Our mountain and flood rescue teams need four to six people to carry a patient over ditches, rubble and streams.
We want a flying rescue stretcher that lifts one lying patient over such a stretch, led by one rescuer on foot.

1. Volume: 50 a year.
2. Payload: one patient of 90 kg in flight. Standing on the ground, the deck bears 1,780 N.
3. Flight: at least 40 s with the patient on one charge, plus a reserve to land. Teams would like ten minutes.
4. If any one lifting unit fails, it still lands under control with the patient.
5. A stumbling rescuer may pull with 300 N on whatever guides it.
6. Nobody carries more than 20 kg alone. The stretcher itself weighs at most 95 kg, so that four people can lift it.
7. No finger of patient, rescuer or bystander can reach the moving parts that lift it.
8. Touching down on level ground at 0.5 m/s, it gives the patient no more than 4 g.
9. On the ground it rolls, with its deck 700 to 900 mm high, and stands on a side slope of 8 degrees.
10. It travels on our trailer, whose bed is 3.0 x 2.2 m. Stowed, nothing stands more than 300 mm above the deck. Crews stow it by hand, without tools.
11. It works in rain and dust.
12. Our workshops are equipped for 400 V DC; stay at that voltage.
13. Cost: aim for 40,000 dollars complete, with tooling spread over three years.

We are a mid-sized maker of light vehicles and rescue equipment. We machine, weld, form sheet and plastics, sew, and assemble electronics. Foundries, forges, extruders, moulders, composite shops, printers, platers and electronics suppliers all deliver to us.

---

## What has to be lifted

The mass budget is 85 kg: 70 kg of craft and 15 kg of battery pack. Welded aluminium tends to come out heavier, so I size the lift for 172 kg of craft and patient, which allows 82 kg of craft. That is 1,690 N. Mesh, vanes and guards take about a tenth of the thrust, so the fans must give 1,880 N in hover. But the parts as drawn already add up to about 83 kg (estimate): drives 24, pods 13, arms 7, frame and deck 16, undercarriages 15, electrics 8. With the reserve battery below, craft and patient weigh 183 kg.

The other load cases are full thrust on one arm, a landing at 0.5 m/s, 300 N on the guiding line and 1,780 N on the deck.

## Layout

| Choice | Taken | Alternative, and why it loses |
|---|---|---|
| Lift | Eight ducted fans in four pairs | Four large fans: with one out and its opposite idled, two carry 940 N each, twice their hover thrust. With eight, six carry 313 N instead of 235 N |
| Battery | Worn by the rescuer, on a tether | On board, in place of the 10 kg reserve that a tether calls for: 188 kg instead of 183 kg takes (188/183)^1.5 = 1.04 times the power, and one blown main fuse drops the craft |
| Structure | Welded aluminium with formed plastic shells | Carbon laminate is lighter, but its moulds and hand work at 50 a year go against the cost aim |
| Arm fold | About an axis across the deck | About an axis along it: the craft would fold narrower, but the lock would carry 710 N x 0.362 m = 257 N m in flight |

The pods stand above the deck and outside it, 46 mm clear of its edge in plan, so the jets pass the patient. Each arm leans 24 degrees toward its end of the deck. This brings the middle of a pair's thrust within 4 mm of its fold hinge, lengthwise, and leaves the lock almost unloaded.

## Seventy-three seconds of power

In hover each fan takes 8.5 N m at 10,100 rpm. All eight draw about 79 kW from the battery, or 197 A at 400 V. A 1.6 kWh module lasts 1.6 / 79 h = 73 s. The battery manager calls a landing with 25 s left, which leaves 48 s at 172 kg.

Ten minutes would take 13.2 kWh, about 98 kg of the same cells. Nobody can wear that, so I design for short hops.

## Forces at each axis

| Axis | Needs | Has |
|---|---|---|
| Rotor, 8 | 8.5 N m in hover, 11.3 landing on six, 12.8 at full thrust | 10 N m rated, 13 peak |
| Leg slide, 2 | About 450 N to fold (estimate); 0.85 kN held in a landing | 750 N; self-locking to 3 kN |
| Arm lock, 4 | One fan of a pair out: 355 N x 0.209 m = 74 N m | 10 mm pin, 24 mm from the hinge: 3.1 kN, 39 MPa in shear |
| Pod joint, 4 | 250 N m from thrust; 31 N m from weight when unpinned | 10 mm pin: 4.6 kN a side, 59 MPa; friction ring slips at 35 N m |

Full thrust of 8 x 355 N would be 1.51 times the weight after losses, but takes 79 x 1.51^1.5 = 147 kW. The flight controller limits the battery to 340 A, or 126 kW at 370 V, which leaves (126 / 79)^(2/3) = 1.36 times. Six fans at full thrust take 110 kW and give 1.13 times.

## Arms that carry thrust and fold

Two fans at full thrust bend the top of an arm with 250 and 239 N m about two axes, 346 N m in all. A 70 x 1.5 mm tube has a section modulus of 5,410 mm3, so it sees 64 MPa, against roughly 110 MPa for 6061 as welded.

The sideways 257 N m goes into the 12 mm hinge pin. With the forces at the middles of cheeks and bushes, and the lift itself added, it bends with about 440 MPa, so the pin is 420 stainless, hardened to 800 MPa.

A folded pod would hang on edge beside the deck, reaching some 650 to 700 mm below the deck's top. Each pod therefore turns 66 degrees on its stub and lies nearly flat. Spring plungers and ball lock pins need no tools, and the motors arm only with all eight closed.

## Ducts stiff enough for a tip gap under 3 mm

Fan radius is 186 mm. The duct is 188 mm at its narrowest, and its draft makes the gap 2.7 mm at the blades. Motor and fan hang from a six-vaned spider, whose feet shift on their screws to centre the fan.

Inside each ring lies a box section, 25 x 60 mm. Rolling a finished box to this radius would squeeze its inner wall by 12.5 / 209.5 = 6% and wrinkle it. So I spin an open channel and weld in a rolled band as the fourth wall.

A 10 mm wire mesh covers the inlets. The outlets have only spokes and rings: mesh in the jet would cost several per cent of thrust (estimate), out of a margin of 13% on six fans, or 7% at 183 kg. But the patient's raised hand reaches them too, so they must be meshed, low enough under the blades to stop a fingertip. Thrust on six fans and flight time then have to be worked out again.

## Legs that get out of the way

Two equal units fold under the belly. An actuator pushes a crossbar on two rods, and braces swing the legs through 70 degrees. The slide moves 155 mm at 20 mm/s, so this takes 8 s.

Each sprung castor gives 30 mm at 55 N/mm. At 0.5 m/s, with the lift gone, 110x² = 21,500 + 1,690x gives x = 24 mm and 5.2 kN, or 3.1 g.

## Materials and processes

| Pieces | Material | Process, and what it asks |
|---|---|---|
| Frame, legs, arm tubes | 6061-T6 | Sawn stock, welded; no tooling |
| Arm roots, clevises, leg fittings | 6061-T6 | Milled from bar |
| Elbows, spiders | A356 | Investment cast; seats machined afterwards |
| Hoops, bands | 6061-T6 | Spun soft and then hardened, or rolled; inside corners of at least twice the wall |
| Deck board, hatch, guards | 7075-T6 | Laser-cut flat |
| Tray, braces, harness bars | 5052-H32 | Laser-cut and bent |
| Deck, duct and pack shells | ASA, PC-ABS | Thermoformed; 3 degrees of draft, round edges |
| Fans | PA6-GF30 | Moulded, 200 of each hand a year |
| Caps, fuse boxes, cleats | PA12 | Powder printed; no tools |
| Sliding bushes | Acetal | Turned; run without grease |

One duct form makes the upper half for one hand and the lower half for the other, so two forms serve four shells.

Motors, speed controllers, cells, contactors, actuators, castors and the tether's gimbal are bought.

## One tether, hidden cables

The 15 mm tether carries power, data and an aramid braid. A ribbed cleat on the pack takes its pull, and a gimbal in the nose reads its direction. Two metres are free between them.

Motor cables run inside the arms, with a slack loop by each hinge: the fold draws 130 mm and the loop gives 170 mm. Every speed controller has its own throttle line, with CAN as a second way.

## Assembly and service

1. Weld the frame; fit tray, tether sensor and deck board.
2. Weld the arms; build the pods; draw the cables through.
3. Fit arms, shells, undercarriages, hatch and straps.
4. Build the pack, connect and clamp the tether, and test under restraint.

Under the pad a gasketed hatch opens on fuses, plugs and flight controller. A fan drive lifts out upward once the inlet guard is off; to replace it, its lead must be drawn out through the arm.

## Check against the brief

| Need | Verdict |
|---|---|
| 50 a year | Tooling fits: only the fans are injection moulded; welding hours to be worked out |
| 90 kg in flight | Met by calculation: 1.36 times the weight at the battery's current limit, or 1.28 at 183 kg, less several per cent for outlet mesh |
| 1,780 N on the deck | Rear castors: up to about 86 kg each of 100 kg with the load in the middle, but all 100 kg once it lies 0.17 m toward the foot end: they must be stronger or stand further out; frame to be tested |
| 40 s and reserve | Without outlet mesh 48 s and 25 s by calculation at 172 kg, or 43 s and 25 s with the cells sagged to 370 V; at 183 kg 41 s, or 37 s sagged: missed, and the mesh takes more. Weight must come off, or cells be added; then to be tested |
| Ten minutes | Missed. Question to the buyer: do hops of about 40 s serve the teams? |
| One unit out | 1.13 times the weight, or 1.07 at 183 kg, without outlet mesh, open with it. Counted from sea level, air 18% thinner at 2,000 m leaves 1.07 x 0.82 = 0.88: missed there unless the fans gain thrust; the buyer must name the height. Control to be tested, and motor heat, since 11.3 N m is above the rating |
| 300 N pull | To be tested at cleat and gimbal, and with a dummy in flight, where it also drags the nose down |
| 20 kg, 95 kg | About 15 kg, and about 83 kg as drawn, or 93 kg with the reserve battery, too near the limit for an estimate; to be weighed |
| No finger in the fans | Inlets met: 9.5 mm openings 45 mm above the blades, where ISO 13857 asks for 25 mm; outlets missed. Bystanders must keep clear, and the rescuer leads from about 1.5 m ahead |
| 4 g | 3.1 g by calculation, all wheels together; to be tested |
| Deck height | Met: 803 mm, between 700 and 900 mm, rolling on four castors |
| 8 degree slope | About 10 degrees (estimate); to be tested |
| Trailer | Met: 1.93 x 1.90 m, about 170 mm above the deck |
| Rain, dust | Seals and drains fitted; to be tested |
| 400 V | Met as the nominal voltage; freshly charged cells reach about 450 V, for which speed controllers and converters must be rated |
| 40,000 dollars | Not costed, which must be done before release; served by stock sections, shared forms and equal undercarriages |

These are the weak spots, of which I accept only the second and third:

- The craft has no reserve battery, so a cut tether ends the flight. It must carry one that takes over by itself, in flight only, and lasts to the ground. Cells that bear 60 C must hold 79 / 60 = 1.3 kWh for this, about 10 kg. That makes 183 kg with the patient, 11 kg more than the lift is sized for, and to hover with that the reserve itself must grow by nearly 1 kg: parts must get lighter, or fans and cells stronger, and thrust and flight time must be worked out with their true weight.
- The tether's 25 mm2 cores bear 197 A only briefly: they warm by about 0.3 K/s, or some 25 K in a whole charge.
- Folded, it is still 1.90 m wide and won't pass an ambulance door.
- The wheel track is only 464 mm and the deck overhangs the wheels. About 600 N on the foot end tips the empty stretcher (estimate), so patients are laid on from the side, at the middle. The wheels must stand further out, so that 90 kg sitting on any edge doesn't tip it; room for the folded legs has to be worked out.

The model below doesn't have these changes yet. Outlet mesh, reserve battery, weight, wheel positions and costing hold up its release; the ten minutes and the flying height await the buyer's answer.

design.py (build123d, millimetres) builds the pieces and their assembly, and ends with product, the parts list, where each made piece names the folder of its shop programs. Part 1 of 5:

FILE: design.py
"""Flying rescue stretcher: eight ducted fans on four folding arms, a folding undercarriage, and a power pack on a tether."""

import functools
import math

from build123d import *


# X runs along the deck, away from the tether; the craft hovers level and the pack stands on the ground.


def sin(angle):
    return math.sin(math.radians(angle))


def cos(angle):
    return math.cos(math.radians(angle))


def tan(angle):
    return math.tan(math.radians(angle))


def polar(radius, angle, z=0):
    return Vector(radius * cos(angle), radius * sin(angle), z)


def step(start, angle, along, across=0):
    """A point so far along a direction in the plane, and so far to its left."""
    return start[0] + along * cos(angle) - across * sin(angle), start[1] + along * sin(angle) + across * cos(angle)


UP = (Align.CENTER, Align.CENTER, Align.MIN)
DOWN = (Align.CENTER, Align.CENTER, Align.MAX)
SIDES = (-1, 1)
TUBE_R = 3  # corner of all box sections
DRAFT, TRIM = 3, 0.25  # formed shells; each is trimmed so far short of its seam
# Ducts and pack are formed in halves, with draft and a seam at their widest
NUT_HOLE, NUT_HEAD, M5_CLEAR = 7, (8, 0.5), 5.5  # M5 rivet nuts in the box sections; the head: across, high
SPACER_HEAD = (10, 1.6)  # the flat head of a rivet nut that passes a shell or a gasket, and gives the joint a metal seat
CLINCH_HOLE, M4_CLEAR = 5.4, 4.5  # M4 clinch nuts in sheet
SMALL_PILOT, SMALL_CLEAR = 2.8, 4  # ST3.5 tapping screws in plastic

# Deck: wide at both ends, waisted between
BELLY_Z, DECK_H = 715, 88
DECK_Z = BELLY_Z + DECK_H
DECK_L, DECK_W, WAIST_W = 1920, 810, 690
CORNER_R, BILGE_R, HULL_WALL = 110, 55, 1.6
SHOULDER = ((-395, 90), (-335, 15))  # x and radius where the head end steps in
FLARE = ((190, 300), (420, 400))  # the same where the foot end widens
SEAM_X = -375
NOSE_ANGLE, NOSE_HOLE = 25, 48  # the tether leaves through the rounded lower edge
BOARD_T, BOARD_GAP, RIM_SEAL = 1, 2, 3  # a sponge cord closes the gap round the board
HATCH_LAP, HATCH_W, WINDOW_W, WINDOW_LAND = 32, 492, 444, 18  # a hatch under the pad opens on the electrics
HATCH_GASKET_T, HATCH_EDGE, HATCH_ROW = 2.5, 10, 6  # its gasket, and the screws along each side
COLLAR_T, COLLAR_LAP, HAND_HOLE = 2, 5, (60, 120)  # a rubber collar closes each corner round its arm
DRAIN_AT, DRAIN_D = (840, 220), 6
PAD_L, PAD_W, PAD_T, PAD_R = 1500, 500, 15, 90
REST_X, REST_D, REST_H, REAR_REST_H = 445, 20, 10, 15  # rubber rests of the folded arms

# Welded frame
FRAME_Z = DECK_Z - BOARD_T
RAIL, END_MEMBER, CROSS_MEMBER = (25, 60, 1.5), (30, 60, 2), (30, 40, 1.5)  # width, height, wall
RAIL_Y, END_X, END_L, FEED_HOLE = 315, 775, 756, 18
EDGE_RAIL, END_RAIL_X, END_RAIL_L, NOSE_Y = (20, 20, 1.5), 944, 500, 90  # they carry the board's rim and back the shell
EDGE_SPAN = (REST_X - CROSS_MEMBER[0] / 2, END_X + END_MEMBER[0] / 2)
OUTRIGGER_L, NOSE_BAR_L = END_L / 2 - RAIL_Y - RAIL[0] / 2, END_RAIL_X - EDGE_RAIL[0] / 2 - EDGE_SPAN[1]
NOSE_BAR_X = EDGE_SPAN[1] + NOSE_BAR_L / 2
CROSS_X = (-655, -420, -181, 60, 301, 540)
RAIL_L, CROSS_L = 2 * END_X - END_MEMBER[0], 2 * RAIL_Y - RAIL[0]
POST_D, POST_Y, POST_HOLE, POST_FOOT_D = 18, 130, 18.25, 14
POST_L = FRAME_Z - BELLY_Z
POST_THREADS = (20, 14)  # M8 below, M6 above
POSTS = [(x, side * POST_Y) for x in (-END_X, *CROSS_X, END_X) for side in SIDES]

# Patient straps: 50 mm webbing on M8 anchors
STRAP_X, STRAP_W, WEBBING_T = (-370, 25, 420), 50, 1.5
BODY_ARCH, LEG_ARCH = (122, 40, 260), (68, 22, 350)  # rise, slope, radius
STRAP_ARCHES = (BODY_ARCH, BODY_ARCH, LEG_ARCH)
LOOP_W, SEWN, TAIL_SHORT = 6.1, (18, 93), 32  # from the anchor's bar: the bar-tacked lap, and the end of the tail to let out
BUCKLE, BUCKLE_BAR, BUCKLE_BAR_X = (80, 62, 15), (10, 7, 2.5), 25  # the bar: width, height, edge radius
ANCHOR_T, ANCHOR_W, ANCHOR_EDGE, ANCHOR_FOOT, ANCHOR_TILT, ANCHOR_SLOT, ANCHOR_BAR = 3, 68, 12, 18, 30, (12, 22), 12
ANCHOR_POST_D, ANCHOR_POST_HOLE = 14, 14.25

# Arms; the fold hinge and its lock lie inside the deck's corner
ARM_D, ARM_WALL, ARM_LEAN, ARM_SPLAY = 70, 1.5, 24, 2
FRONT_FOLD, REAR_FOLD = 114, 108  # the rear pods come to lie over those in front
HINGE_X, HINGE_Y, HINGE_Z, HINGE_OFFSET = 828, 338, 794, 54
LUG_W, LUG_R, LOCK_DROP, ROOT_H, ROOT_BORE, ROOT_FILLET = 50, 14, 24, 26, 50, 11
SECTOR_R, HORN_AT, HORN_R, LUG_SLOT, ROOT_SLEEVE = 33.5, (-22, -30), 12, 24, (44, 38)  # the horn: x, z from the hinge; the sleeve: bore, length
SPIGOT_D, SPIGOT_L = 66.4, 6
CLEVIS_SLOT, CLEVIS_CHEEK, CLEVIS_DROP, CLEVIS_FRONT = 52, 12, 52, 16
CLEVIS_W = CLEVIS_SLOT + 2 * CLEVIS_CHEEK
CLEVIS_BACK = END_X + END_MEMBER[0] / 2 - HINGE_X
LOCK_AT = (0, -LOCK_DROP)  # x, z from the hinge
CLEVIS_STOP = HORN_AT[0] - HORN_R - 0.05
PIN_D, PIN_PLAY, PIN_HEAD, CLIP_D, CLIP_T = 12, 0.05, (15, 3), 9, 1.1  # DIN 6799 groove
BUSH_D, BUSH_END_PLAY, HINGE_BUSH = 16, 0.2, (22, 20)  # the last: flange and length
BUSH_PRESS, BUSH_SPARE = 0.09, 0.1  # pressing closes the bore by what it has to spare
BRONZE_PRESS, BRONZE_SPARE = 0.04, 0.05
LOCK_D, LOCK_THREAD, LOCK_PITCH, LOCK_THREAD_L, LOCK_STROKE = 10, 20, 1.5, 12, 10  # M20 x 1.5 indexing plunger
ARM_LOCK_HOLE, STOW_HOLE_DEPTH = 10.2, 5
STOW_LIFT = LOCK_STROKE - (CLEVIS_SLOT - LUG_W) / 2 - STOW_HOLE_DEPTH  # the pin holds a folded arm so far short of home

# Elbow and stub
POD_Z, ELBOW_R, ELBOW_LEG, STUB_L, STUB_D = 1460, 42, 50, 85, 62
ELBOW_TURN = 90 - ARM_SPLAY
ELBOW_TANGENT = ELBOW_R * tan(ELBOW_TURN / 2)
ARM_REACH = (POD_Z - HINGE_Z + HINGE_OFFSET * sin(ARM_LEAN)) / cos(ARM_LEAN) - LUG_R  # from the root's top face
ARM_L = ARM_REACH / cos(ARM_SPLAY) - ELBOW_LEG
ELBOW_X = HINGE_X + HINGE_OFFSET * cos(ARM_LEAN) + (ARM_REACH + LUG_R) * sin(ARM_LEAN)
ELBOW_Y = HINGE_Y + ARM_REACH * tan(ARM_SPLAY)
ELBOW_CORES = ((57, (-1.5, 0, -28), (0, 0, -1)), (51, (20, 0, 0), (1, 0, 0)))  # bore, centre of its ball end, direction

# Pod joint in the stub
SOCKET_D, SOCKET_L, JOURNAL_PLAY, JOURNAL_L = 54, 49, 0.08, 47
NECK_D, NECK_PLAY, NECK_COLLAR, NECK_BORES, POD_STOW = 50, 0.2, (58, 10), (47, 44), 66
CABLE_GUIDE_L, CABLE_GUIDE_PLAY, POD_SWITCH = 28, 1, (6, 16, 20)  # the switch: diameter, length, distance from the axis
MOTOR_WAY, LIGHT_WAY = (14, 16.5), (7, 18.5)  # notches in the guide: width, distance from the axis
POD_PIN_D, POD_PIN_GRIP, POD_PIN_HEAD, POD_PIN_BACK, POD_PIN_SEAT, NECK_PIN_PLAY = 10, 65, 16, 24, 31.5, 0.1
PIN_SLEEVE_D, PIN_SLEEVE_L, PIN_SLEEVE_LEAD = 13, 12.5, 1.2  # under the pin's head; its end reaches the switch in the last 1 mm
BRAKE_GROOVE_D, BRAKE_W, BRAKE_LAND = 52, 10, 5  # the friction ring's groove in the journal, and its distance from the collar
BRAKE_T, BRAKE_WAVES, BRAKE_WAVE_R, BRAKE_SQUEEZE = 0.3, 24, 2, 0.2
GUIDE_BACK, GUIDE_THREAD, GUIDE_PITCH, GUIDE_L, GUIDE_D, GUIDE_DOG_L = 39, 8, 1.25, 10, 5.5, 4  # ISO 4028 M8 x 10, one from each side
GUIDE_SLOT, GUIDE_TIP = 6, NECK_BORES[0] / 2 + 0.3
GUIDE_REACH = SOCKET_D / 2 * sin(POD_STOW / 2) + GUIDE_D / 2 * cos(POD_STOW / 2) + 0.3

# Duct pair; each motor hangs from a cast spider in its inlet
RING_R, BORE_R, RING_PITCH, RING_EDGE_R, LIP_R, NOTCH_R = 249, 188, 410, 29, 10, 15
DUCT_WALL, NECK_X, NECK_REACH, FAIRING_R, FAIRING_BLEND = 1.6, 147, 251, 30.8, 5
VANES = 6
HOOP, HOOP_R, HOOP_SCREWS = (25, 60, 1.5), 209.5, [360 / VANES * (k + 0.5) for k in range(VANES)]
RING_H = HOOP[1] / 2 + DUCT_WALL  # half the ring's depth
MOUTH_Y = NECK_REACH + 0.5
POD_X, POD_Y = ELBOW_X - NECK_X, ELBOW_Y + STUB_L + MOUTH_Y
INNER_HOOP_WALL = 1  # it carries one fan alone
HOOP_CORNER_R, BAND_R, BAND_PLAY = 4.5, HOOP_R - HOOP[0] / 2, 0.2  # each hoop is a spun channel, closed to a box by a rolled band
DUCT_SCREWS = [(x + way * HOOP_R * cos(a), HOOP_R * sin(a)) for x, way in ((0, 1), (-RING_PITCH, -1)) for a in HOOP_SCREWS]
PORT_ANGLES, PORT_D, PORT_Z, DUCT_DRAIN = (-38.5, -44.5), 14, 12, (224, 4)  # cable ways, high over the blades, and drains
LIGHT_PORT_Y, LIGHT_PORT_D = 95, 9
LIGHT_FROM, LIGHT_ARC, LIGHT_RISE, LIGHT_FEED_ANGLE = 6, 104, 34, 10
EDGE_CENTRE = (RING_R - (RING_H - RING_EDGE_R) * tan(DRAFT) - RING_EDGE_R / cos(DRAFT), RING_H - RING_EDGE_R)
GUARD_T, GUARD_BAND, HUB_RING, SPOKES, GUARD_BAR, GUARD_RINGS = 1.5, (190, 219), (32, 50), 16, 3, (96, 143)
MESH_PITCH, MESH_WIRE, MESH_T, MESH_CROWN = 10, 0.5, 1.1, 0.5  # wire mesh over the inlets, and its height over the cups
MESH_RIM, MESH_RIM_T = (203, 216), 1
CUP_R, CUP_H, CUP_FLOOR, CUP_HOLE = (51, 54), 21, 4, 40
VANE_T, VANE_END, FOOT_SPAN, FOOT_W, FOOT_T, FOOT_HOLE = 3, 183, (193, 218), 16, 3, 6  # so deep that the drive whirls only above its top speed

# Rotor drive
PHASE_ANGLES, CUP_PORTS, CUP_SLEEVE_L = (120, 180, 240), (13, 6), 10  # the ports: for the sleeve of the controller's lead, and for a phase lead
ESC_D, ESC_H, MOTOR_D, MOTOR_H, MOTOR_PCD, SHAFT_D = 100, 14, 104, 41, 60, 15
SEAT_DROP = 11  # from the top of the duct to the motor's base
FAN_PCD, FAN_PILOT, PILOT_PLAY, FAN_HUB_T, CLAMP_D, CLAMP_T = 34, 20, 0.02, 4, 56, 2
FAN_R, BLADES, SKIRT_R, SKIRT_H = 186, 7, (53.5, 57.9), 26  # number of the blades, and section of the skirt
BLADE = ((67, 32, 28, 4.3, 2.4), (90, 35, 24.5, 3.8, 1.4), (135, 32, 17.5, 2.9, 1.1), (188, 23, 12.5, 2, 1.1))  # radius, width, pitch angle, thickness, edge
BLADE_Z = -6.2
BLADE_FOOT = (45, 29, 10, 3)  # its section in the skirt, into which it runs out in a fillet, longest at the edges
BLADE_SPANS = (((50, *BLADE_FOOT), (54, *BLADE_FOOT)), ((54, *BLADE_FOOT), (58, 36, 29, 6, 3), BLADE[0]), BLADE)  # foot, fillet, blade
# Craft and patient weigh 1,690 N. With 10% for the drag of mesh, vanes and guard each fan hovers at 235 N, 8.5 N m and 10,100 rpm,
# and gives 355 N for 12.8 N m at 12,400 rpm: 1.51 times the weight. Each fan turns against the one diagonally opposite,
# so that with any one out six others lift 1.13 times the weight in balance, and land it at 313 N, 11.3 N m and 11,650 rpm

# Undercarriage: two equal units, each laid out from its hip axis
HIP_X, HIP_Z, LEG_Y = (-680, 276), BELLY_Z - 20, 232
LEG_FOLDED, LEG_SWING, LEG_L, LEG = 13, 70, 544, (30, 30, 2)
EYE_L, FOOT_FROM, TIE_AT, TIE_D, TIE_WALL, KNEE, KNEE_R = 22, 462, 504, 18, 3, (484, -46), 19
CASTOR_KINK = 90 - LEG_FOLDED - LEG_SWING
WHEEL_D, WHEEL_W, CASTOR_TRAIL, CASTOR_DROP, STEM_L = 110, 30, 68, 100, 15  # M12 stem
FORK_DROP, FORK_SWING = 46, 23  # each fork swings against an elastomer block, and its wheel gives 30 at 55 N/mm
GUIDE_Y, GUIDE_TUBE, GUIDE_SPAN = 185, (30, 2), (35, 550)
GUIDE_BORE = GUIDE_TUBE[0] - 2 * GUIDE_TUBE[1]
BLOCK_H, BLOCK_Y, HIP_BLOCK_X = 36, (-20, 27), (-36, 45)
HIP_D, HIP_THREAD, HIP_BUSH_D = 16, 12, 20  # ISO 7379 shoulder screw
CRADLE, CRADLE_X = (30, 30, 2), (CROSS_X[0] - HIP_X[0], CROSS_X[2] - HIP_X[0])
CRADLE_L = 2 * (GUIDE_Y + BLOCK_Y[0])
TAIL_BLOCK_L, TAIL_BLOCK_OUT, TUBE_DRAIN = 36, 19, (4, 18)  # the drain: diameter, distance from the end
CROSSBAR, CROSSBAR_X, CROSSBAR_Z, CROSSBAR_L = (30, 35, 2), -72, -4.5, 500
# The link beside each leg is a folded channel, and works as its brace
BRACE_TOP, BRACE_EAR, BRACE_GAP, BRACE_T, BRACE_DEPTH = (-12, -32), 13, 35, 1.5, 15
BRACE_WEB_BACK, BRACE_EDGE = (16, 28), ((100, 24), (480, 33))


def knee_at(swing):
    """x and z of the brace's lower pin from the hip, with the leg swung down so far."""
    a = LEG_FOLDED + swing
    return KNEE[0] * cos(a) + KNEE[1] * sin(a), KNEE[1] * cos(a) - KNEE[0] * sin(a)


BRACE_L = math.dist(BRACE_TOP, knee_at(0))


def brace_slope(swing):
    return math.degrees(math.asin((BRACE_TOP[1] - knee_at(swing)[1]) / BRACE_L))


def slide_at(swing):
    return BRACE_TOP[0] - knee_at(swing)[0] + BRACE_L * cos(brace_slope(swing))


SLIDE_TRAVEL = round(slide_at(LEG_SWING), 2)

# Brace slide inside the guide tubes
ROD_D, ROD_L, ROD_PLAY, ROD_THREAD_L, ROD_HOLLOW = 20, 378, 0.25, 18, (14, 130)  # the last: bore and depth in its lightly loaded tail
ROD_FROM = CROSSBAR_X - CROSSBAR[0] / 2 + CROSSBAR[2]
GUIDE_BUSH_L, GUIDE_FLANGE = 47, (32, 3)
PISTON_L, PISTON_FLOOR, PISTON_PLAY = 20, 8, 0.4
PISTON_FROM = ROD_FROM + ROD_L + PISTON_FLOOR - PISTON_L
SLEEVE, SLEEVE_L = (25, 2.4), round(PISTON_FROM - SLIDE_TRAVEL - GUIDE_SPAN[0] - 0.05, 1)
FOLD_STOP_L, FOLD_STOP_BORE = HIP_BLOCK_X[0] - GUIDE_FLANGE[1] - CROSSBAR_X - CROSSBAR[0] / 2, 20.1

# Leg drive, on the centre line in line with the braces' upper pins
ACTUATOR_D, ACTUATOR_ROD_D, ACTUATOR_STROKE, ACTUATOR_FORK = 35, 20, 160, (26, 8.5, 13)  # the fork: diameter, slot, length past its pin
ACTUATOR_LUG_T, ACTUATOR_LUG_R, ACTUATOR_LUG_SPAN = 8, 12, (13, 47)  # the lug's welded end, over its pin
ACTUATOR_LUG_L = BRACE_TOP[0] - CROSSBAR_X - CROSSBAR[0] / 2
ACTUATOR_L = CRADLE_X[1] - CRADLE[0] / 2 - ACTUATOR_LUG_L - BRACE_TOP[0]  # from pin to pin, with the legs folded
LEG_LEAD_HOLES, GROMMET_HOLE = [(x + 410, -50) for x in HIP_X], 14

# The folded legs bear on rubber buffers under the tail blocks, so that the craft may be set down on its knees
BUFFER, BUFFER_STUD, BUFFER_SQUEEZE, REST_POST_D, REST_POST_Y = (20, 15), (6, 12), 0.3, 18, 193
REST_POST_X = TIE_AT * cos(LEG_FOLDED)
REST_POST_L = round(TIE_AT * sin(LEG_FOLDED) - TIE_D / 2 - BUFFER[1] + BUFFER_SQUEEZE - BLOCK_H / 2, 1)

# Tether sensor
BILGE_CENTRE = (-DECK_L / 2 + (DECK_H - BILGE_R) * tan(DRAFT) + BILGE_R / cos(DRAFT), BILGE_R)  # x, and z over the belly
GIMBAL_OUT, GIMBAL_SCREWS, STICK_L, TETHER_D = 48, (30, 54), 26, 15
TETHER_SWING, TETHER_DROOP = 50, 30  # it reads from 25 degrees above level to 75 below; the slack tether's weight draws it down so far
BRACKET_T, BRACKET_W, BRACKET_NOSE_W, BRACKET_BACK, BRACKET_SCREW_X = 4, 2 * NOSE_Y + 24, 72, 104, (58, 94)  # x from the gimbal's back face
BRACKET_DROP = BELLY_Z + BILGE_CENTRE[1] - FRAME_Z + RAIL[1] + NUT_HEAD[1] + BRACKET_T / 2

# Avionics tray and what it carries
TRAY_T, TRAY_W, TRAY_Z, TRAY_WALL_IN, TRAY_SCREW_Y = 1.5, 410, BELLY_Z + 9, 26, 185
TRAY_X = (CROSS_X[2], CROSS_X[4])
BOX_AT, BOX, BOX_WALL, LID_T = (-60, 45), (150, 150, 52), 2.5, 2
WAYS, WAY_PITCH, BAR, BAR_SCREW_X = 4, 32, (138, 18, 5), 62
PLUS_Y, FUSE_SPAN, MINUS_Y, PLUS_Z, MINUS_Z, SOCKET_Z, PANEL_THREAD = 33, 46, 112, 12, 12, 30, 20
FENCE_Y, FENCE, LID_GAP, LID_GASKET_T = 98, (20, 2, 20), 1, 1.5
WAY_X = [(k - (WAYS - 1) / 2) * WAY_PITCH for k in range(WAYS)]
BOX_FEET = [(x * 81, BOX[1] / 2 + y * 45) for x in SIDES for y in SIDES]
LID_SCREWS = [(x * 68, BOX[1] / 2 + y * 68) for x in SIDES for y in SIDES]
BOX_PORT_X, BOX_PORT_Z, BOX_PORT_D = (0, 30), 34, 10
BUS_PORT_X, BUS_PORT_Z, BUS_PORT_D = -30, (38, 26), 7  # the motor bus above, the throttle loom below
SHUNT, SHUNT_SCREWS, TRAY_BOND_AT = (100, 36, 40), 114, (-140, 24)
CONVERTER, CONVERTER_AT, CONVERTER_SCREWS = (60, 92, 22), [(222, side * 135) for side in SIDES], 106
CONTROLLER, CONTROLLER_AT, DAMPER_T = (46, 70, 18), (222, 0), 5
CONTROLLER_SOCKET, CONTROLLER_SOCKET_X = (5, 9, 4.5), -11
CONTROLLER_SOCKETS = {name: 11 * (k - 2.5) for k, name in enumerate(("supply left", "throttle left", "motor bus", "service bus", "throttle right", "supply right"))}
HUB_AT, HUB, HUB_HOLES, HUB_STANDOFF = (128, 0), (70, 150, 1.6), (60, 140), 8
AVIONICS_CONVERTER, AVIONICS_AT, AVIONICS_SCREWS = (40, 56, 18), [(HUB_AT[0], side * 145) for side in SIDES], 70
RANGE_AT, FLOW_AT, LENS_D, LENS_HOLE = [(-560, -60), (650, -60)], (-480, -60), 18, 19
# The hub's sockets by name: x, y and pins. The supplies alone have six, so that a converter's plug enters no other socket
HUB_SOCKETS = {
    **{f"light {k + 1}": (x * 20, y * 56, 2) for k, (x, y) in enumerate(((-1, -1), (-1, 1), (1, -1), (1, 1)))},
    **{f"arm lock {k + 1}": (x * 7, y * 66, 2) for k, (x, y) in enumerate(((-1, -1), (-1, 1), (1, -1), (1, 1)))},
    **{f"pod lock {k + 1}": (x * 14.5, y * 66, 2) for k, (x, y) in enumerate(((-1, -1), (-1, 1), (1, -1), (1, 1)))},
    "bus left": (-28, -30, 3), "bus right": (-28, 30, 3), "bus tether": (-28, -10, 3), "tether sensor": (-28, 10, 5),
    "controller": (28, 0, 5), "supply 1": (28, -26, 6), "supply 2": (28, 26, 6), "legs 1": (28, -44, 4), "legs 2": (28, 44, 4),
}

PACK_AT, PACK_TURN = (-1322, 404), -59
PACK_W, PACK_H, PACK_D, PACK_SEAM, PACK_CORNER_R, PACK_EDGE_R, PACK_WALL = 318, 482, 180, 32, 60, 52, 2
CAP_X, CAP_Y, CAP_Z, CAP_TILT, CAP_D, CAP_WALL, CAP_DEPTH = (-90, 0, 90), -14, 503, 30, 80, 3, 60
BUTTON_D, BEZEL = 52, (54, 64, 11)  # the bezel guards the power button against knocks; the stop button stands free
POWER_BUTTON, STOP_BUTTON = (7, 2), (10, 5)  # height of the head, and its stroke
SWITCH_D, SWITCH_COLLAR, BUTTON_STEM = 22, (28, 1.5), (12, 20)  # the stem: diameter, and depth of its bore
CAP_HOLES, CAP_PORTS, TETHER_THREAD = (50.5, 22.3, 22.3), (44, 25, 25), 50  # the tether's M50 socket, and two 22 mm panel cut-outs
SOCKET_NUT = (55, 5)  # across flats and height
PACK_GAP, GASKET_T, VENT_Z = 2.2, 3.2, 110  # a sponge gasket in the seam, and a pressure vent in the far side
HARNESS_X, HARNESS_Z, HARNESS_W, HARNESS_T, HARNESS_OUT, HARNESS_BOLT = 75, (128, 482), 25, 4, 37, 27
BACK_PAD, BACK_PAD_Z, BACK_PAD_LAYERS = (64, 290, 25), 285, 2  # the pads stand out further than the bars' ends
ADJUSTER_BAR_X, SHOULDER_TAIL = 24, 190  # a friction bar on the lower bolt, and the end of the tail to let out
CLEAT, CLEAT_SCREW_X, CLEAT_MOUTH = (52, 60, 12), 17, (20, 15)  # a cleat between the pads takes the tether's pull; its flared mouths: across, long
CLEAT_RIBS, CLEAT_RIB_PITCH, CLEAT_RIB_R, CLEAT_BITE = 3, 9, 1.5, 0.75
SHOULDER_W, SHOULDER_SPLAY, PACK_BED = 38, 45, 0.1  # bars and screw heads are bedded in sealant on the shell
# Inside the pack
CELLS, CELLS_Z, CELL_SCREW_Z, PILLAR_Z, PILLAR_D, PILLAR_THREAD = (190, 140, 250), 85, (160, 300), (68, 410), 18, 20
PILLAR_L = PACK_D - 2 * PACK_WALL
CLEAT_Z, CELL_THREAD_L = CELL_SCREW_Z[0], 13
CARRIER_T, SHELF_Z, SHELF_BOND_AT = 1.5, 346, (-88, 5)
CONTACTOR_AT, CONTACTOR_SCREWS = [(side * 45, 52) for side in SIDES], 58
CONTACTOR, CONTACTOR_POLES = (44, 44, 50), 20
PACK_FUSE, PACK_FUSE_AT, PACK_FUSE_SCREWS, PACK_FUSE_POLES = (62, 28, 18), (-34, -38), 76, 44
BMS, BMS_AT, BMS_SCREWS = (50, 48, 18), (54, -26), 64
SHELF_PORTS, SHELF_PORT_D, CELL_POST_H = [(-12, 12), (20, 12), (80, 16)], 16, 21  # plus, minus, cell sense

# Centre lines of the bent strips: corners, and the inside radius at each bend
STRAP_TURN_X, STRAP_TURN_DROP = BUCKLE_BAR_X - WEBBING_T / 2, BUCKLE_BAR[1] + WEBBING_T
ANCHOR_KNEE = (-ANCHOR_FOOT, ANCHOR_T / 2)
ANCHOR_LINE = ([(ANCHOR_EDGE, ANCHOR_T / 2), ANCHOR_KNEE, step(ANCHOR_KNEE, 180 - ANCHOR_TILT, ANCHOR_SLOT[1] + ANCHOR_BAR)], [ANCHOR_T])


def strap_line(rise, slope, arch):
    """From the sewn lap round the anchor's bar, up the arch, round the buckle's bar, and back under the arch as a tail."""
    bar = step((RAIL_Y - ANCHOR_FOOT, ANCHOR_T / 2), 180 - ANCHOR_TILT, ANCHOR_SLOT[1] + ANCHOR_BAR / 2)

    def at(along, under):
        return step(bar, 180 - slope, along, under)

    half, turn = LOOP_W / 2, -(ANCHOR_BAR + WEBBING_T) / 2 - 0.3
    lap, tail, crest = half - WEBBING_T - 0.2, half + STRAP_TURN_DROP, (rise - at(0, half)[1]) / sin(slope)
    loop = [at(SEWN[1], lap), at(SEWN[0], lap), at(SEWN[0] / 2, -half), at(turn, -half), at(turn, half)]
    belt = [at(crest, half), (STRAP_TURN_X, rise), (STRAP_TURN_X, rise - STRAP_TURN_DROP), at(crest - STRAP_TURN_DROP * tan(slope / 2), tail), at(TAIL_SHORT, tail)]
    return loop + belt, [6, 6, WEBBING_T, WEBBING_T, arch, BUCKLE_BAR[2], BUCKLE_BAR[2], arch - STRAP_TURN_DROP]


def shoulder_line():
    """From the upper bolt round the shoulder, through the adjuster, and back inside the loop as a tail."""
    (low, elbow, top), radii = ((58, -STRAP_TURN_DROP / 2), (185, 72), (75, SHOULDER_SPAN)), (70, 95, 28)
    out, up = [math.degrees(math.atan2(b[1] - a[1], b[0] - a[0])) for a, b in ((low, elbow), (elbow, top))]
    turn = ADJUSTER_BAR_X - WEBBING_T / 2
    tail = [step(low, out, STRAP_TURN_DROP * tan(out / 2), STRAP_TURN_DROP), step(elbow, up, STRAP_TURN_DROP * tan((up - out) / 2), STRAP_TURN_DROP), step(elbow, up, SHOULDER_TAIL, STRAP_TURN_DROP)]
    corners = [(-16, SHOULDER_SPAN), top, elbow, low, (turn, low[1]), (turn, -low[1]), *tail]
    return corners, [*radii[::-1], BUCKLE_BAR[2], BUCKLE_BAR[2], *(r - STRAP_TURN_DROP for r in radii[:2])]


SHOULDER_SPAN = HARNESS_Z[1] - HARNESS_Z[0] + HARNESS_T + WEBBING_T
HARNESS_LINE = ([(HARNESS_OUT, HARNESS_Z[0]), (HARNESS_T / 2, HARNESS_Z[0]), (HARNESS_T / 2, HARNESS_Z[1]), (HARNESS_OUT, HARNESS_Z[1])], [4, 4])
CARRIER_Y = PACK_D / 2 - PACK_WALL - CARRIER_T / 2
CARRIER_LINE = ([(CARRIER_Y, CELLS_Z + 40), (CARRIER_Y, SHELF_Z - CARRIER_T / 2), (CARRIER_Y - CELLS[1] - 4, SHELF_Z - CARRIER_T / 2)], [2])
TRAY_TOP = FRAME_Z - CROSS_MEMBER[1] - NUT_HEAD[1] - TRAY_Z - TRAY_T / 2
TRAY_LINE = ([(TRAY_X[0] - 15, TRAY_TOP), (TRAY_X[0] + TRAY_WALL_IN, TRAY_TOP), (TRAY_X[0] + TRAY_WALL_IN, -TRAY_T / 2), (TRAY_X[1] - TRAY_WALL_IN, -TRAY_T / 2), (TRAY_X[1] - TRAY_WALL_IN, TRAY_TOP), (TRAY_X[1] + 15, TRAY_TOP)], [2] * 4)
TRAY_PORT_Z, SIGNAL_PORT_Y = 16, -30
TRAY_PORTS = [(TRAY_X[0] + TRAY_WALL_IN, 0), (TRAY_X[0] + TRAY_WALL_IN, SIGNAL_PORT_Y), (TRAY_X[1] - TRAY_WALL_IN, SIGNAL_PORT_Y)]
BRACKET_SEAT = BRACKET_T / 2 / cos(NOSE_ANGLE)
BRACKET_LINE = ([step((BRACKET_SEAT, 0), 90 + NOSE_ANGLE, 24), (BRACKET_SEAT + BRACKET_DROP * tan(NOSE_ANGLE), -BRACKET_DROP), (BRACKET_BACK, -BRACKET_DROP)], [4])
BRACKET_SCREWS = [(x, side * NOSE_Y) for x in BRACKET_SCREW_X for side in SIDES]
BRACE_LINE = ([(-(BRACE_GAP + BRACE_T) / 2, 40), (-(BRACE_GAP + BRACE_T) / 2, -BRACE_DEPTH - BRACE_T / 2), ((BRACE_GAP + BRACE_T) / 2, -BRACE_DEPTH - BRACE_T / 2), ((BRACE_GAP + BRACE_T) / 2, 40)], [1.5, 1.5])


# ---------------------------------------------------------------- shared sketches and features


def box_section(width, height, wall):
    with BuildSketch() as section:
        RectangleRounded(width, height, TUBE_R)
        RectangleRounded(width - 2 * wall, height - 2 * wall, TUBE_R - wall, mode=Mode.SUBTRACT)
    return section.sketch


def annulus(inner, outer):
    with BuildSketch() as ring:
        Circle(outer)
        Circle(inner, mode=Mode.SUBTRACT)
    return ring.sketch


def strip(line, thickness):
    """The edge view of a bent strip."""
    corners, radii = line
    with BuildSketch() as section:
        with BuildLine():
            FilletPolyline(*corners, radius=[r + thickness / 2 for r in radii])
        trace(line_width=thickness)
    return section.sketch


def drill(at, along, diameter, depth, tip=False):
    """A hole in the part being built, from a point along a direction; a blind one ends in the drill's point."""
    with Locations(Plane(at, z_dir=along)):
        Cylinder(diameter / 2, depth, align=UP, mode=Mode.SUBTRACT)
        if tip:
            with Locations((0, 0, depth)):
                Cone(diameter / 2, 0, diameter / 2 / tan(59), align=UP, mode=Mode.SUBTRACT)


def tap(at, along, thread, pitch, depth):
    """A blind tapped hole, drilled four pitches deeper."""
    drill(at, along, thread - pitch, depth + 4 * pitch, tip=True)
    drill(at, along, thread, depth)


def turned(profile):
    """A piece turned about Z from its (radius, z) profile."""
    with BuildPart() as part:
        with BuildSketch(Plane.XZ):
            Polygon(*profile, align=None)
        revolve(axis=Axis.Z)
    return part.part


def mirrored(piece, hand):
    """The piece itself for hand 1, its mirror image across XZ for hand -1."""
    with BuildPart() as part:
        add(piece)
        if hand < 0:
            mirror(about=Plane.XZ, mode=Mode.REPLACE)
    return part.part


# ---------------------------------------------------------------- deck


def deck_outline(inset):
    (x1, _), (x2, _), (x3, _), (x4, _) = *SHOULDER, *FLARE
    half = [(-DECK_L / 2, DECK_W / 2), (x1, DECK_W / 2), (x2, WAIST_W / 2), (x3, WAIST_W / 2), (x4, DECK_W / 2), (DECK_L / 2, DECK_W / 2)]
    with BuildSketch() as plan:
        Polygon(*[(x, -y) for x, y in half], *half[::-1], align=None)
        for x, radius in ((-DECK_L / 2, CORNER_R), (DECK_L / 2, CORNER_R), *SHOULDER, *FLARE):
            fillet(plan.vertices().filter_by_position(Axis.X, x - 0.01, x + 0.01), radius)
        if inset:
            offset(amount=-inset)
    return plan.sketch


@functools.cache
def hull(wall, above=0):
    """The deck's body from the belly up; with a wall, the room inside it, which runs on above the rim."""
    with BuildPart() as part:
        extrude(Pos(0, 0, DECK_H + above) * deck_outline(wall - above * tan(DRAFT)), amount=DECK_H + above - wall, dir=(0, 0, -1), taper=DRAFT)
        fillet(part.edges().group_by(Axis.Z)[0], BILGE_R - wall)
    return part.part


NOSE_WAY = Vector(-cos(NOSE_ANGLE), 0, -sin(NOSE_ANGLE))
BELLY_HOLES = [(*at, POST_FOOT_D + 1) for at in POSTS] + [(*at, GROMMET_HOLE) for at in LEG_LEAD_HOLES] + [(*at, LENS_HOLE) for at in (*RANGE_AT, FLOW_AT)]
BELLY_HOLES += [(i * DRAIN_AT[0], j * DRAIN_AT[1], DRAIN_D) for i in SIDES for j in SIDES]


def hull_shell(head):
    with BuildPart() as part:
        add(hull(0))
        add(hull(HULL_WALL, 8), mode=Mode.SUBTRACT)
        split(bisect_by=Plane.YZ.offset(SEAM_X + (-TRIM if head else TRIM)), keep=Keep.BOTTOM if head else Keep.TOP)
        for x, y, diameter in BELLY_HOLES:
            if (x < SEAM_X) == head:
                drill((x, y, -1), (0, 0, 1), diameter, HULL_WALL + 2)
        if head:
            drill((BILGE_CENTRE[0], 0, BILGE_CENTRE[1]), NOSE_WAY, NOSE_HOLE, 2 * BILGE_R)
    return part.part


def make_end_cover():
    return hull_shell(head=True)


def make_belly_shell():
    return hull_shell(head=False)


ARM_ON_DECK = 66  # from the hinge to where the raised arm passes the board
HATCH_X = CROSS_X[2:5]
HATCH_SCREWS = [(x, y) for x, y in POSTS if x in HATCH_X]
HATCH_MID, HATCH_L = (HATCH_X[0] + HATCH_X[-1]) / 2, HATCH_X[-1] - HATCH_X[0] + 2 * HATCH_LAP
HATCH_ROW_X = [HATCH_MID + (HATCH_L - 2 * HATCH_EDGE) * (k / (HATCH_ROW - 1) - 0.5) for k in range(HATCH_ROW)]
HATCH_RIM_SCREWS = [(x, side * (HATCH_W / 2 - HATCH_EDGE)) for x in HATCH_ROW_X for side in SIDES] + [(HATCH_ROW_X[0], 0), (HATCH_ROW_X[-1], 0)]
ANCHORS = [(x, side * RAIL_Y) for x in STRAP_X for side in SIDES]


def hatch_windows():
    with BuildSketch() as windows:
        for start, end in zip(HATCH_X, HATCH_X[1:]):
            with Locations(((start + end) / 2, 0)):
                RectangleRounded(end - start - 2 * WINDOW_LAND, WINDOW_W, 15)
    return windows.sketch


def corner_opening(grow=0):
    """Room for the arm, its clevis and a hand at the lock; origin over the hinge, -Y inboard."""
    with BuildSketch() as opening:
        with Locations((ARM_ON_DECK - 1, 0)):
            Circle(ARM_D / 2 + 5)
        with Locations((CLEVIS_BACK - 2, 0)):
            RectangleRounded(92, CLEVIS_W + 14, 3, align=(Align.MIN, Align.CENTER))
            RectangleRounded(*HAND_HOLE, 12, align=(Align.MIN, Align.MAX))
        if grow:
            offset(amount=grow)
    return opening.sketch


def make_deck_board():
    with BuildSketch() as openings:
        with Locations((HINGE_X, HINGE_Y)):
            add(corner_opening())
        mirror(about=Plane.XZ)
        mirror(about=Plane.YZ)
    with BuildPart() as part:
        extrude(deck_outline(HULL_WALL + BOARD_GAP), amount=BOARD_T, dir=(0, 0, 1))
        with BuildSketch():
            add(openings.sketch)
            add(hatch_windows())
            for places, diameter in ((POSTS, 6.6), (ANCHORS, 9), (HATCH_RIM_SCREWS, NUT_HOLE)):
                with Locations(*places):
                    Circle(diameter / 2)
        extrude(amount=BOARD_T, mode=Mode.SUBTRACT)
    return part.part


def hatch_outline(post_hole, rim_hole):
    with BuildSketch() as outline:
        with Locations((HATCH_MID, 0)):
            RectangleRounded(HATCH_L, HATCH_W, HATCH_EDGE)
        for places, diameter in ((HATCH_SCREWS, post_hole), (HATCH_RIM_SCREWS, rim_hole)):
            with Locations(*places):
                Circle(diameter / 2, mode=Mode.SUBTRACT)
    return outline.sketch


def make_hatch():
    """Opens on fuses, plugs, hub and flight controller."""
    with BuildPart() as part:
        extrude(hatch_outline(6.6, M5_CLEAR), amount=BOARD_T)
    return part.part


def make_hatch_gasket():
    """Closed-cell sponge round both windows and every screw, squeezed by a third down to the spacers."""
    with BuildPart() as part:
        with BuildSketch():
            add(hatch_outline(HATCH_SPACER[1] + 0.5, SPACER_HEAD[0] + 0.5))
            add(hatch_windows(), mode=Mode.SUBTRACT)
        extrude(amount=HATCH_GASKET_T)
    return part.part


def make_arm_collar():
    """Bonded round the arm; its inboard lap lifts for a hand at the lock."""
    with BuildPart() as part:
        with BuildSketch():
            add(corner_opening(COLLAR_LAP))
            with Locations((CLEVIS_BACK - 1, 0)):
                RectangleRounded(CLEVIS_FRONT - CLEVIS_BACK + 2, CLEVIS_W + 4, 1, align=(Align.MIN, Align.CENTER), mode=Mode.SUBTRACT)
            with Locations((ARM_ON_DECK / 2, 0)):
                SlotCenterToCenter(ARM_ON_DECK, ARM_D + 4, mode=Mode.SUBTRACT)
        extrude(amount=COLLAR_T)
    return part.part


def make_pad():
    """Closed-cell foam, which wipes clean, and beds over the hatch and the heads of the deck screws."""
    with BuildPart() as part:
        with BuildSketch():
            RectangleRounded(PAD_L, PAD_W, PAD_R)
        extrude(amount=PAD_T)
    return part.part


def box_tube(section, length, holes):
    """A box section along X, centred on the origin; holes: point, direction, diameter, depth."""
    with BuildPart() as part:
        extrude(Plane.YZ * box_section(*section), amount=length / 2, both=True)
        for hole in holes:
            drill(*hole)
    return part.part


def down_holes(section, places, diameter, walls=2):
    """Holes from the top of a box section, through one wall or both."""
    return [((x, 0, section[1] / 2), (0, 0, -1), diameter, section[1] if walls == 2 else 3 * section[2]) for x in places]


def up_holes(section, places, diameter):
    return [((x, 0, -section[1] / 2), (0, 0, 1), diameter, 3 * section[2]) for x in places]


def side_holes(section, places, diameter, walls=2):
    """Holes at (x, z) from the +Y side."""
    return [((x, section[0] / 2, z), (0, -1, 0), diameter, section[0] if walls == 2 else 3 * section[2]) for x, z in places]


POST_PLACES = [side * POST_Y for side in SIDES]
GUIDE_PLACES = [(side * GUIDE_Y, -CROSSBAR_Z) for side in SIDES]
# Section, length and holes of each sawn box tube
BOX_TUBES = {
    "Frame rail": (RAIL, RAIL_L, down_holes(RAIL, STRAP_X, ANCHOR_POST_HOLE)),
    "End member": (END_MEMBER, END_L, down_holes(END_MEMBER, POST_PLACES, POST_HOLE) + side_holes(END_MEMBER, [(0, 0)], FEED_HOLE)),
    "Cross member": (CROSS_MEMBER, CROSS_L, down_holes(CROSS_MEMBER, POST_PLACES, POST_HOLE) + up_holes(CROSS_MEMBER, [side * TRAY_SCREW_Y for side in SIDES], NUT_HOLE)),
    "Outrigger": (CROSS_MEMBER, OUTRIGGER_L, up_holes(CROSS_MEMBER, [0], 3)),  # vented for welding
    "Nose bar": (RAIL, NOSE_BAR_L, up_holes(RAIL, [BILGE_CENTRE[0] + x + NOSE_BAR_X for x in BRACKET_SCREW_X], NUT_HOLE)),
    "Edge rail": (EDGE_RAIL, EDGE_SPAN[1] - EDGE_SPAN[0], []),
    "End rail": (EDGE_RAIL, END_RAIL_L, []),
    "Cradle bar": (CRADLE, CRADLE_L, down_holes(CRADLE, POST_PLACES, 9, 1) + up_holes(CRADLE, POST_PLACES, 16)),
    "Crossbar": (CROSSBAR, CROSSBAR_L, side_holes(CROSSBAR, GUIDE_PLACES, 8.5) + side_holes(CROSSBAR, GUIDE_PLACES, ROD_D + 0.5, 1)),
    "Leg tube": (LEG, FOOT_FROM - EYE_L, []),
}


def make_frame_rail():
    return box_tube(*BOX_TUBES["Frame rail"])


def make_end_member():
    return box_tube(*BOX_TUBES["End member"])


def make_cross_member():
    return box_tube(*BOX_TUBES["Cross member"])


def make_outrigger():
    return box_tube(*BOX_TUBES["Outrigger"])


def make_nose_bar():
    return box_tube(*BOX_TUBES["Nose bar"])


def make_edge_rail():
    return box_tube(*BOX_TUBES["Edge rail"])


def make_end_rail():
    return box_tube(*BOX_TUBES["End rail"])


def post_profile():
    foot, r = POST_FOOT_D / 2, POST_D / 2
    return [(0, 0), (foot - 0.3, 0), (foot, 0.3), (foot, HULL_WALL), (r, HULL_WALL), (r, POST_L - 0.5), (r - 0.5, POST_L), (0, POST_L)]

def make_frame_post():
    """Welded through a cross member: the board screws to its top, and its foot takes the screw's force through the belly."""
    with BuildPart() as part:
        add(turned(post_profile()))
        tap((0, 0, 0), (0, 0, 1), 8, 1.25, POST_THREADS[0])
        tap((0, 0, POST_L), (0, 0, -1), 6, 1, POST_THREADS[1])
    return part.part


def clevis_profile():
    with BuildSketch() as profile:
        Polygon((CLEVIS_BACK, -CLEVIS_DROP), (0, -CLEVIS_DROP), (CLEVIS_FRONT, CLEVIS_FRONT - CLEVIS_DROP), (CLEVIS_FRONT, LUG_R), (CLEVIS_BACK, LUG_R), align=None)
        fillet(profile.vertices().group_by(Axis.X)[-1].sort_by(Axis.Y)[-1], LUG_R)
    return profile.sketch


def make_clevis():
    """Origin on the fold axis. The slot's floor stops the raised arm; the lock goes into either cheek."""
    with BuildPart() as part:
        extrude(Plane.XZ * clevis_profile(), amount=CLEVIS_W / 2, both=True)
        with Locations((CLEVIS_STOP, 0, 0)):
            Box(60, CLEVIS_SLOT, 3 * CLEVIS_DROP, align=(Align.MIN, Align.CENTER, Align.CENTER), mode=Mode.SUBTRACT)
        drill((0, -CLEVIS_W / 2, 0), (0, 1, 0), PIN_D, CLEVIS_W)
        drill((LOCK_AT[0], -CLEVIS_W / 2, LOCK_AT[1]), (0, 1, 0), LOCK_THREAD, CLEVIS_W)
    return part.part


def bent_part(line, thickness, width, holes=()):
    """A strip bent in XZ, centred across Y."""
    with BuildPart() as part:
        extrude(Plane.XZ * strip(line, thickness), amount=width / 2, both=True)
        for hole in holes:
            drill(*hole)
    return part.part


def patient_strap(arch):
    """With both tails let out a belt is 1,050 long between its anchors."""
    return bent_part(strap_line(*arch), WEBBING_T, STRAP_W)


def make_body_strap():
    return patient_strap(BODY_ARCH)


def make_leg_strap():
    return patient_strap(LEG_ARCH)


def make_anchor_plate():
    """Origin on its screw; the strap is sewn round the bar of its raised end."""
    raised = Plane((ANCHOR_KNEE[0], 0, ANCHOR_KNEE[1]), x_dir=(-cos(ANCHOR_TILT), 0, sin(ANCHOR_TILT)), z_dir=(sin(ANCHOR_TILT), 0, cos(ANCHOR_TILT)))
    with BuildPart() as part:
        add(bent_part(ANCHOR_LINE, ANCHOR_T, ANCHOR_W, [((0, 0, 0), (0, 0, 1), 9, ANCHOR_T)]))
        with BuildSketch() as plan:
            half = [(ANCHOR_EDGE, ANCHOR_EDGE), (4 - ANCHOR_FOOT, ANCHOR_W / 2), (-ANCHOR_W, ANCHOR_W / 2)]
            Polygon(*half, *[(x, -y) for x, y in half[::-1]], align=None)
            fillet(plan.vertices().group_by(Axis.X)[-1], 8)
        extrude(amount=ANCHOR_W, mode=Mode.INTERSECT)
        fillet(part.edges().filter_by(Axis(raised.origin, raised.z_dir)).group_by(Axis.X)[0], 8)
        with BuildSketch(raised):
            with Locations((sum(ANCHOR_SLOT) / 2, 0)):
                RectangleRounded(ANCHOR_SLOT[1] - ANCHOR_SLOT[0], STRAP_W + 1, 0.5)
        extrude(amount=ANCHOR_T, both=True, mode=Mode.SUBTRACT)
    return part.part


def make_anchor_post():
    """Welded through both walls of the rail."""
    with BuildPart() as part:
        Cylinder(ANCHOR_POST_D / 2, RAIL[1], align=DOWN)
        tap((0, 0, 0), (0, 0, -1), 8, 1.25, POST_THREADS[0])
    return part.part


# ---------------------------------------------------------------- arms


def in_root(at, fold=0):
    """Where a point of the clevis lies in the arm's root, with the arm folded so far."""
    return step((0, 0), ARM_LEAN - fold, *at)


def lug_profile():
    """A sector that the lock's pin rides on through the whole fold, and a horn for the stop."""
    horn, under = in_root(HORN_AT), LUG_R - ROOT_H
    way, spread = math.degrees(math.atan2(horn[1], horn[0])), math.degrees(math.acos((SECTOR_R - HORN_R) / math.hypot(*horn)))
    with BuildSketch() as profile:
        with BuildLine():
            back = CenterArc((0, 0), SECTOR_R, 90, (way - spread - 90) % 360)
            tip = CenterArc(horn, HORN_R, way - spread, 2 * spread)
            front = CenterArc((0, 0), SECTOR_R, way + spread, 90 - way - spread)
            Line(back @ 1, tip @ 0)
            Line(tip @ 1, front @ 0)
        make_face()
        with Locations((0, under)):
            Rectangle(HINGE_OFFSET, ROOT_H, align=(Align.MIN, Align.MIN))
        split(bisect_by=Plane.XZ.offset(-LUG_R))
        fillet(profile.vertices().sort_by_distance((SECTOR_R, under, 0))[0], ROOT_FILLET)
    return profile.sketch


def root_plan():
    with BuildSketch() as plan:
        with Locations((HINGE_OFFSET, 0)):
            Circle(ARM_D / 2)
        with Locations((-SECTOR_R - 2, 0)):
            Rectangle(HINGE_OFFSET + SECTOR_R, LUG_W, align=(Align.MIN, Align.CENTER))
        fillet(plan.vertices().filter_by_position(Axis.X, 0, HINGE_OFFSET), ROOT_FILLET)
    return plan.sketch


def arm_root(fold):
    """Origin on the fold axis, Z along the arm: a ring for the tube and the cables, and a lug for hinge and lock.

    The pin goes home, and its switch closes, only in the hole of the raised arm; a shallow hole holds the folded one.
    """
    (raised_x, raised_z), (folded_x, folded_z) = in_root(LOCK_AT), in_root(LOCK_AT, fold)
    with BuildPart() as part:
        extrude(Plane.XY.offset(LUG_R) * root_plan(), amount=ROOT_H, dir=(0, 0, -1))
        with Locations((LUG_R, 0, 0)):
            Box(HINGE_OFFSET, ARM_D, 2 * ROOT_H, align=(Align.MAX, Align.CENTER, Align.CENTER), mode=Mode.SUBTRACT)
        extrude(Plane.XZ * lug_profile(), amount=LUG_W / 2, both=True)
        with Locations((HINGE_OFFSET, 0, LUG_R)):
            Cylinder(SPIGOT_D / 2, SPIGOT_L, align=UP)
            Cylinder(ROOT_BORE / 2, 4 * ROOT_H, mode=Mode.SUBTRACT)
        with Locations((0, 0, -LUG_R)):
            Box(2 * HINGE_OFFSET, LUG_SLOT, HINGE_OFFSET, align=DOWN, mode=Mode.SUBTRACT)  # lightening
        drill((0, -LUG_W / 2, 0), (0, 1, 0), BUSH_D, LUG_W)
        drill((raised_x, -LUG_W / 2, raised_z), (0, 1, 0), ARM_LOCK_HOLE, LUG_W)
        for side in SIDES:
            drill((folded_x, side * LUG_W / 2, folded_z), (0, -side, 0), ARM_LOCK_HOLE, STOW_HOLE_DEPTH)
    return part.part


def make_arm_root():
    return arm_root(FRONT_FOLD)


def make_rear_arm_root():
    return arm_root(REAR_FOLD)


def make_arm_tube():
    """Its foot is mitred, so that the arm leans a little to the side."""
    with BuildPart() as part:
        with BuildSketch(Plane.XY.offset(-5)):
            Circle(ARM_D / 2)
            Circle(ARM_D / 2 - ARM_WALL, mode=Mode.SUBTRACT)
        extrude(amount=ARM_L + 5)
        split(bisect_by=Plane((0, 0, 0), z_dir=(-sin(ARM_SPLAY), 0, cos(ARM_SPLAY))))
    return part.part


ELBOW_DOWN = Vector(-sin(ARM_SPLAY), 0, -cos(ARM_SPLAY))
POD_PIN_X, GUIDE_X = STUB_L - POD_PIN_BACK, STUB_L - GUIDE_BACK


def elbow_outside(stock=0):
    """Origin where the axes meet: the stub runs along X, the arm down."""
    with BuildPart() as part:
        with BuildSketch(Plane.YZ.offset(ELBOW_TANGENT)):
            Circle(ARM_D / 2)
        revolve(axis=Axis((ELBOW_TANGENT, 0, -ELBOW_R), (0, -1, 0)), revolution_arc=ELBOW_TURN)
        with Locations(Plane.YZ.offset(ELBOW_TANGENT)):
            Cone(ARM_D / 2, STUB_D / 2, STUB_L - ELBOW_TANGENT, align=UP)
        if stock:
            with Locations(Plane.YZ.offset(STUB_L)):
                Cylinder(STUB_D / 2, stock, align=UP)
        with Locations(Plane(ELBOW_DOWN * ELBOW_TANGENT, z_dir=ELBOW_DOWN)):
            Cylinder(ARM_D / 2, ELBOW_LEG - ELBOW_TANGENT, align=UP)
            Cylinder(SPIGOT_D / 2, ELBOW_LEG - ELBOW_TANGENT + SPIGOT_L, align=UP)
    return part.part


def elbow_cores(length=70):
    """Two ball-ended bores that meet in the bend."""
    cores = []
    for bore, start, way in ELBOW_CORES:
        with BuildPart() as core:
            with BuildSketch(Plane(start, x_dir=(0, 1, 0), z_dir=Vector(0, 1, 0).cross(Vector(way)))):
                Circle(bore / 2)
                Rectangle(bore, length, align=(Align.CENTER, Align.MIN))
                split(bisect_by=Plane.YZ)
            revolve(axis=Axis(start, way))
        cores.append(core.part)
    return cores


def make_elbow():
    with BuildPart() as part:
        add(elbow_outside())
        add(elbow_cores(), mode=Mode.SUBTRACT)
        with Locations(Plane((STUB_L, 0, 0), z_dir=(-1, 0, 0))):
            Cylinder(SOCKET_D / 2, SOCKET_L, align=UP, mode=Mode.SUBTRACT)
            Cone(SOCKET_D / 2 + 0.5, SOCKET_D / 2, 0.5, align=UP, mode=Mode.SUBTRACT)
        drill((POD_PIN_X, 0, ARM_D / 2), (0, 0, -1), POD_PIN_D, ARM_D)
        drill((POD_PIN_X, 0, ARM_D / 2), (0, 0, -1), PIN_SLEEVE_D, ARM_D / 2)
        drill((POD_PIN_X, 0, ARM_D / 2), (0, 0, -1), POD_PIN_HEAD + 1, ARM_D / 2 - POD_PIN_SEAT)  # sinks the pin's head
        drill((GUIDE_X, 0, ARM_D / 2), (0, 0, -1), GUIDE_THREAD, ARM_D)
    return part.part


def pin_profile(grip):
    """A headed pin with a groove for its E-clip; z = 0 under the head."""
    r, head, groove = (PIN_D - PIN_PLAY) / 2, PIN_HEAD[0] / 2, -grip - 0.1
    end = groove - CLIP_T - 3
    return [(0, PIN_HEAD[1]), (head - 0.5, PIN_HEAD[1]), (head, PIN_HEAD[1] - 0.5), (head, 0), (r, 0), (r, groove), (CLIP_D / 2, groove),
            (CLIP_D / 2, groove - CLIP_T - 0.1), (r, groove - CLIP_T - 0.1), (r, end + 0.8), (r - 0.8, end), (0, end)]


def hinge_bush_profile():
    """One of a pair pressed into the lug; its flange takes the side thrust."""
    r, rim, length, flange = (BUSH_D + BRONZE_PRESS) / 2, HINGE_BUSH[0] / 2, HINGE_BUSH[1], (CLEVIS_SLOT - LUG_W - BUSH_END_PLAY) / 2
    bore = (PIN_D + BRONZE_SPARE) / 2
    return [(bore, -length), (r - 0.5, -length), (r, 0.5 - length), (r, 0), (rim, 0), (rim, flange), (bore, flange)]


def make_hinge_pin():
    return turned(pin_profile(CLEVIS_W))


def make_hinge_bush():
    return turned(hinge_bush_profile())


def pin_sleeve_profile():
    bore, r = POD_PIN_D / 2, (PIN_SLEEVE_D - PIN_PLAY) / 2
    return [(bore, -PIN_SLEEVE_L), (r - PIN_SLEEVE_LEAD, -PIN_SLEEVE_L), (r, PIN_SLEEVE_LEAD - PIN_SLEEVE_L), (r, 0), (bore, 0)]


def make_pin_sleeve():
    """Bonded under the pod pin's head. The bare pin passes the switch; the sleeve presses it once the pin is through all four walls and its balls are out."""
    return turned(pin_sleeve_profile())


# ---------------------------------------------------------------- pods: origin in the middle of the outer ring, the inner ring toward -X

NECK_HOLES = [Vector(sin(a), 0, cos(a)) for a in (ARM_LEAN, ARM_LEAN + POD_STOW)]  # flight, stowed
NECK_SLOT_ANGLE = ARM_LEAN + POD_STOW / 2
NECK_L, NECK_COPE_R = 162, BAND_R - 2
LIGHT_PORT = (Vector(NECK_D / 2, LIGHT_PORT_Y, 0), (-1, 0, 0), LIGHT_PORT_D, 8)
# In the cable guide, x and z from the neck's axis: the ways lie between the two places of the pin
MOTOR_WAYS = [step((0, 0), -NECK_SLOT_ANGLE, side * MOTOR_WAY[1]) for side in SIDES]
LIGHT_WAY_AT, POD_SWITCH_AT = step((0, 0), 270 - NECK_SLOT_ANGLE, LIGHT_WAY[1]), step((0, 0), 90 - ARM_LEAN, POD_SWITCH[2])


def neck_profile():
    journal, body, collar, bores = (SOCKET_D - JOURNAL_PLAY) / 2, (NECK_D - NECK_PLAY) / 2, NECK_COLLAR[0] / 2, [d / 2 for d in NECK_BORES]
    seat = CABLE_GUIDE_L / 2 - POD_PIN_BACK
    return [(bores[0], -JOURNAL_L), (journal - 1, -JOURNAL_L), (journal, 1 - JOURNAL_L), (journal, 0), (collar, 0), (collar, NECK_COLLAR[1]),
            (body, NECK_COLLAR[1] + 2 * (collar - body)), (body, NECK_L), (bores[1], NECK_L), (bores[1], seat), (bores[0], seat)]


def neck(hand):
    """Origin at the stub's mouth. It passes through the hoop and its band, and is welded to both.

    Pinned for flight or stowed. With the pin drawn, the friction ring in its groove holds the pod's 31 N m wherever it is let go,
    and the dogs of two screws in the slots keep it in and end its turn.
    """
    with BuildPart() as part:
        with BuildSketch():
            Polygon(*neck_profile(), align=None)
            with Locations((BRAKE_GROOVE_D / 2, -BRAKE_LAND)):
                Rectangle(SOCKET_D, BRAKE_W, align=(Align.MIN, Align.MAX), mode=Mode.SUBTRACT)
        revolve(axis=Axis.Y)
        with Locations((-NECK_X, MOUTH_Y)):
            Cylinder(NECK_COPE_R, 2 * NECK_D, mode=Mode.SUBTRACT)
        for way in NECK_HOLES:
            for side, diameter in zip(SIDES, (POD_PIN_D, PIN_SLEEVE_D)):
                drill((0, -POD_PIN_BACK, 0), way * side, diameter + NECK_PIN_PLAY, NECK_D)
        drill(*LIGHT_PORT)
        with BuildSketch(Plane((0, -GUIDE_BACK, 0), x_dir=(0, 1, 0), z_dir=(sin(NECK_SLOT_ANGLE), 0, cos(NECK_SLOT_ANGLE)))):
            SlotOverall(2 * GUIDE_REACH, GUIDE_SLOT, rotation=90)
        extrude(amount=NECK_D, both=True, mode=Mode.SUBTRACT)
    return mirrored(part.part, hand)


def make_right_neck():
    return neck(1)


def make_left_neck():
    return neck(-1)
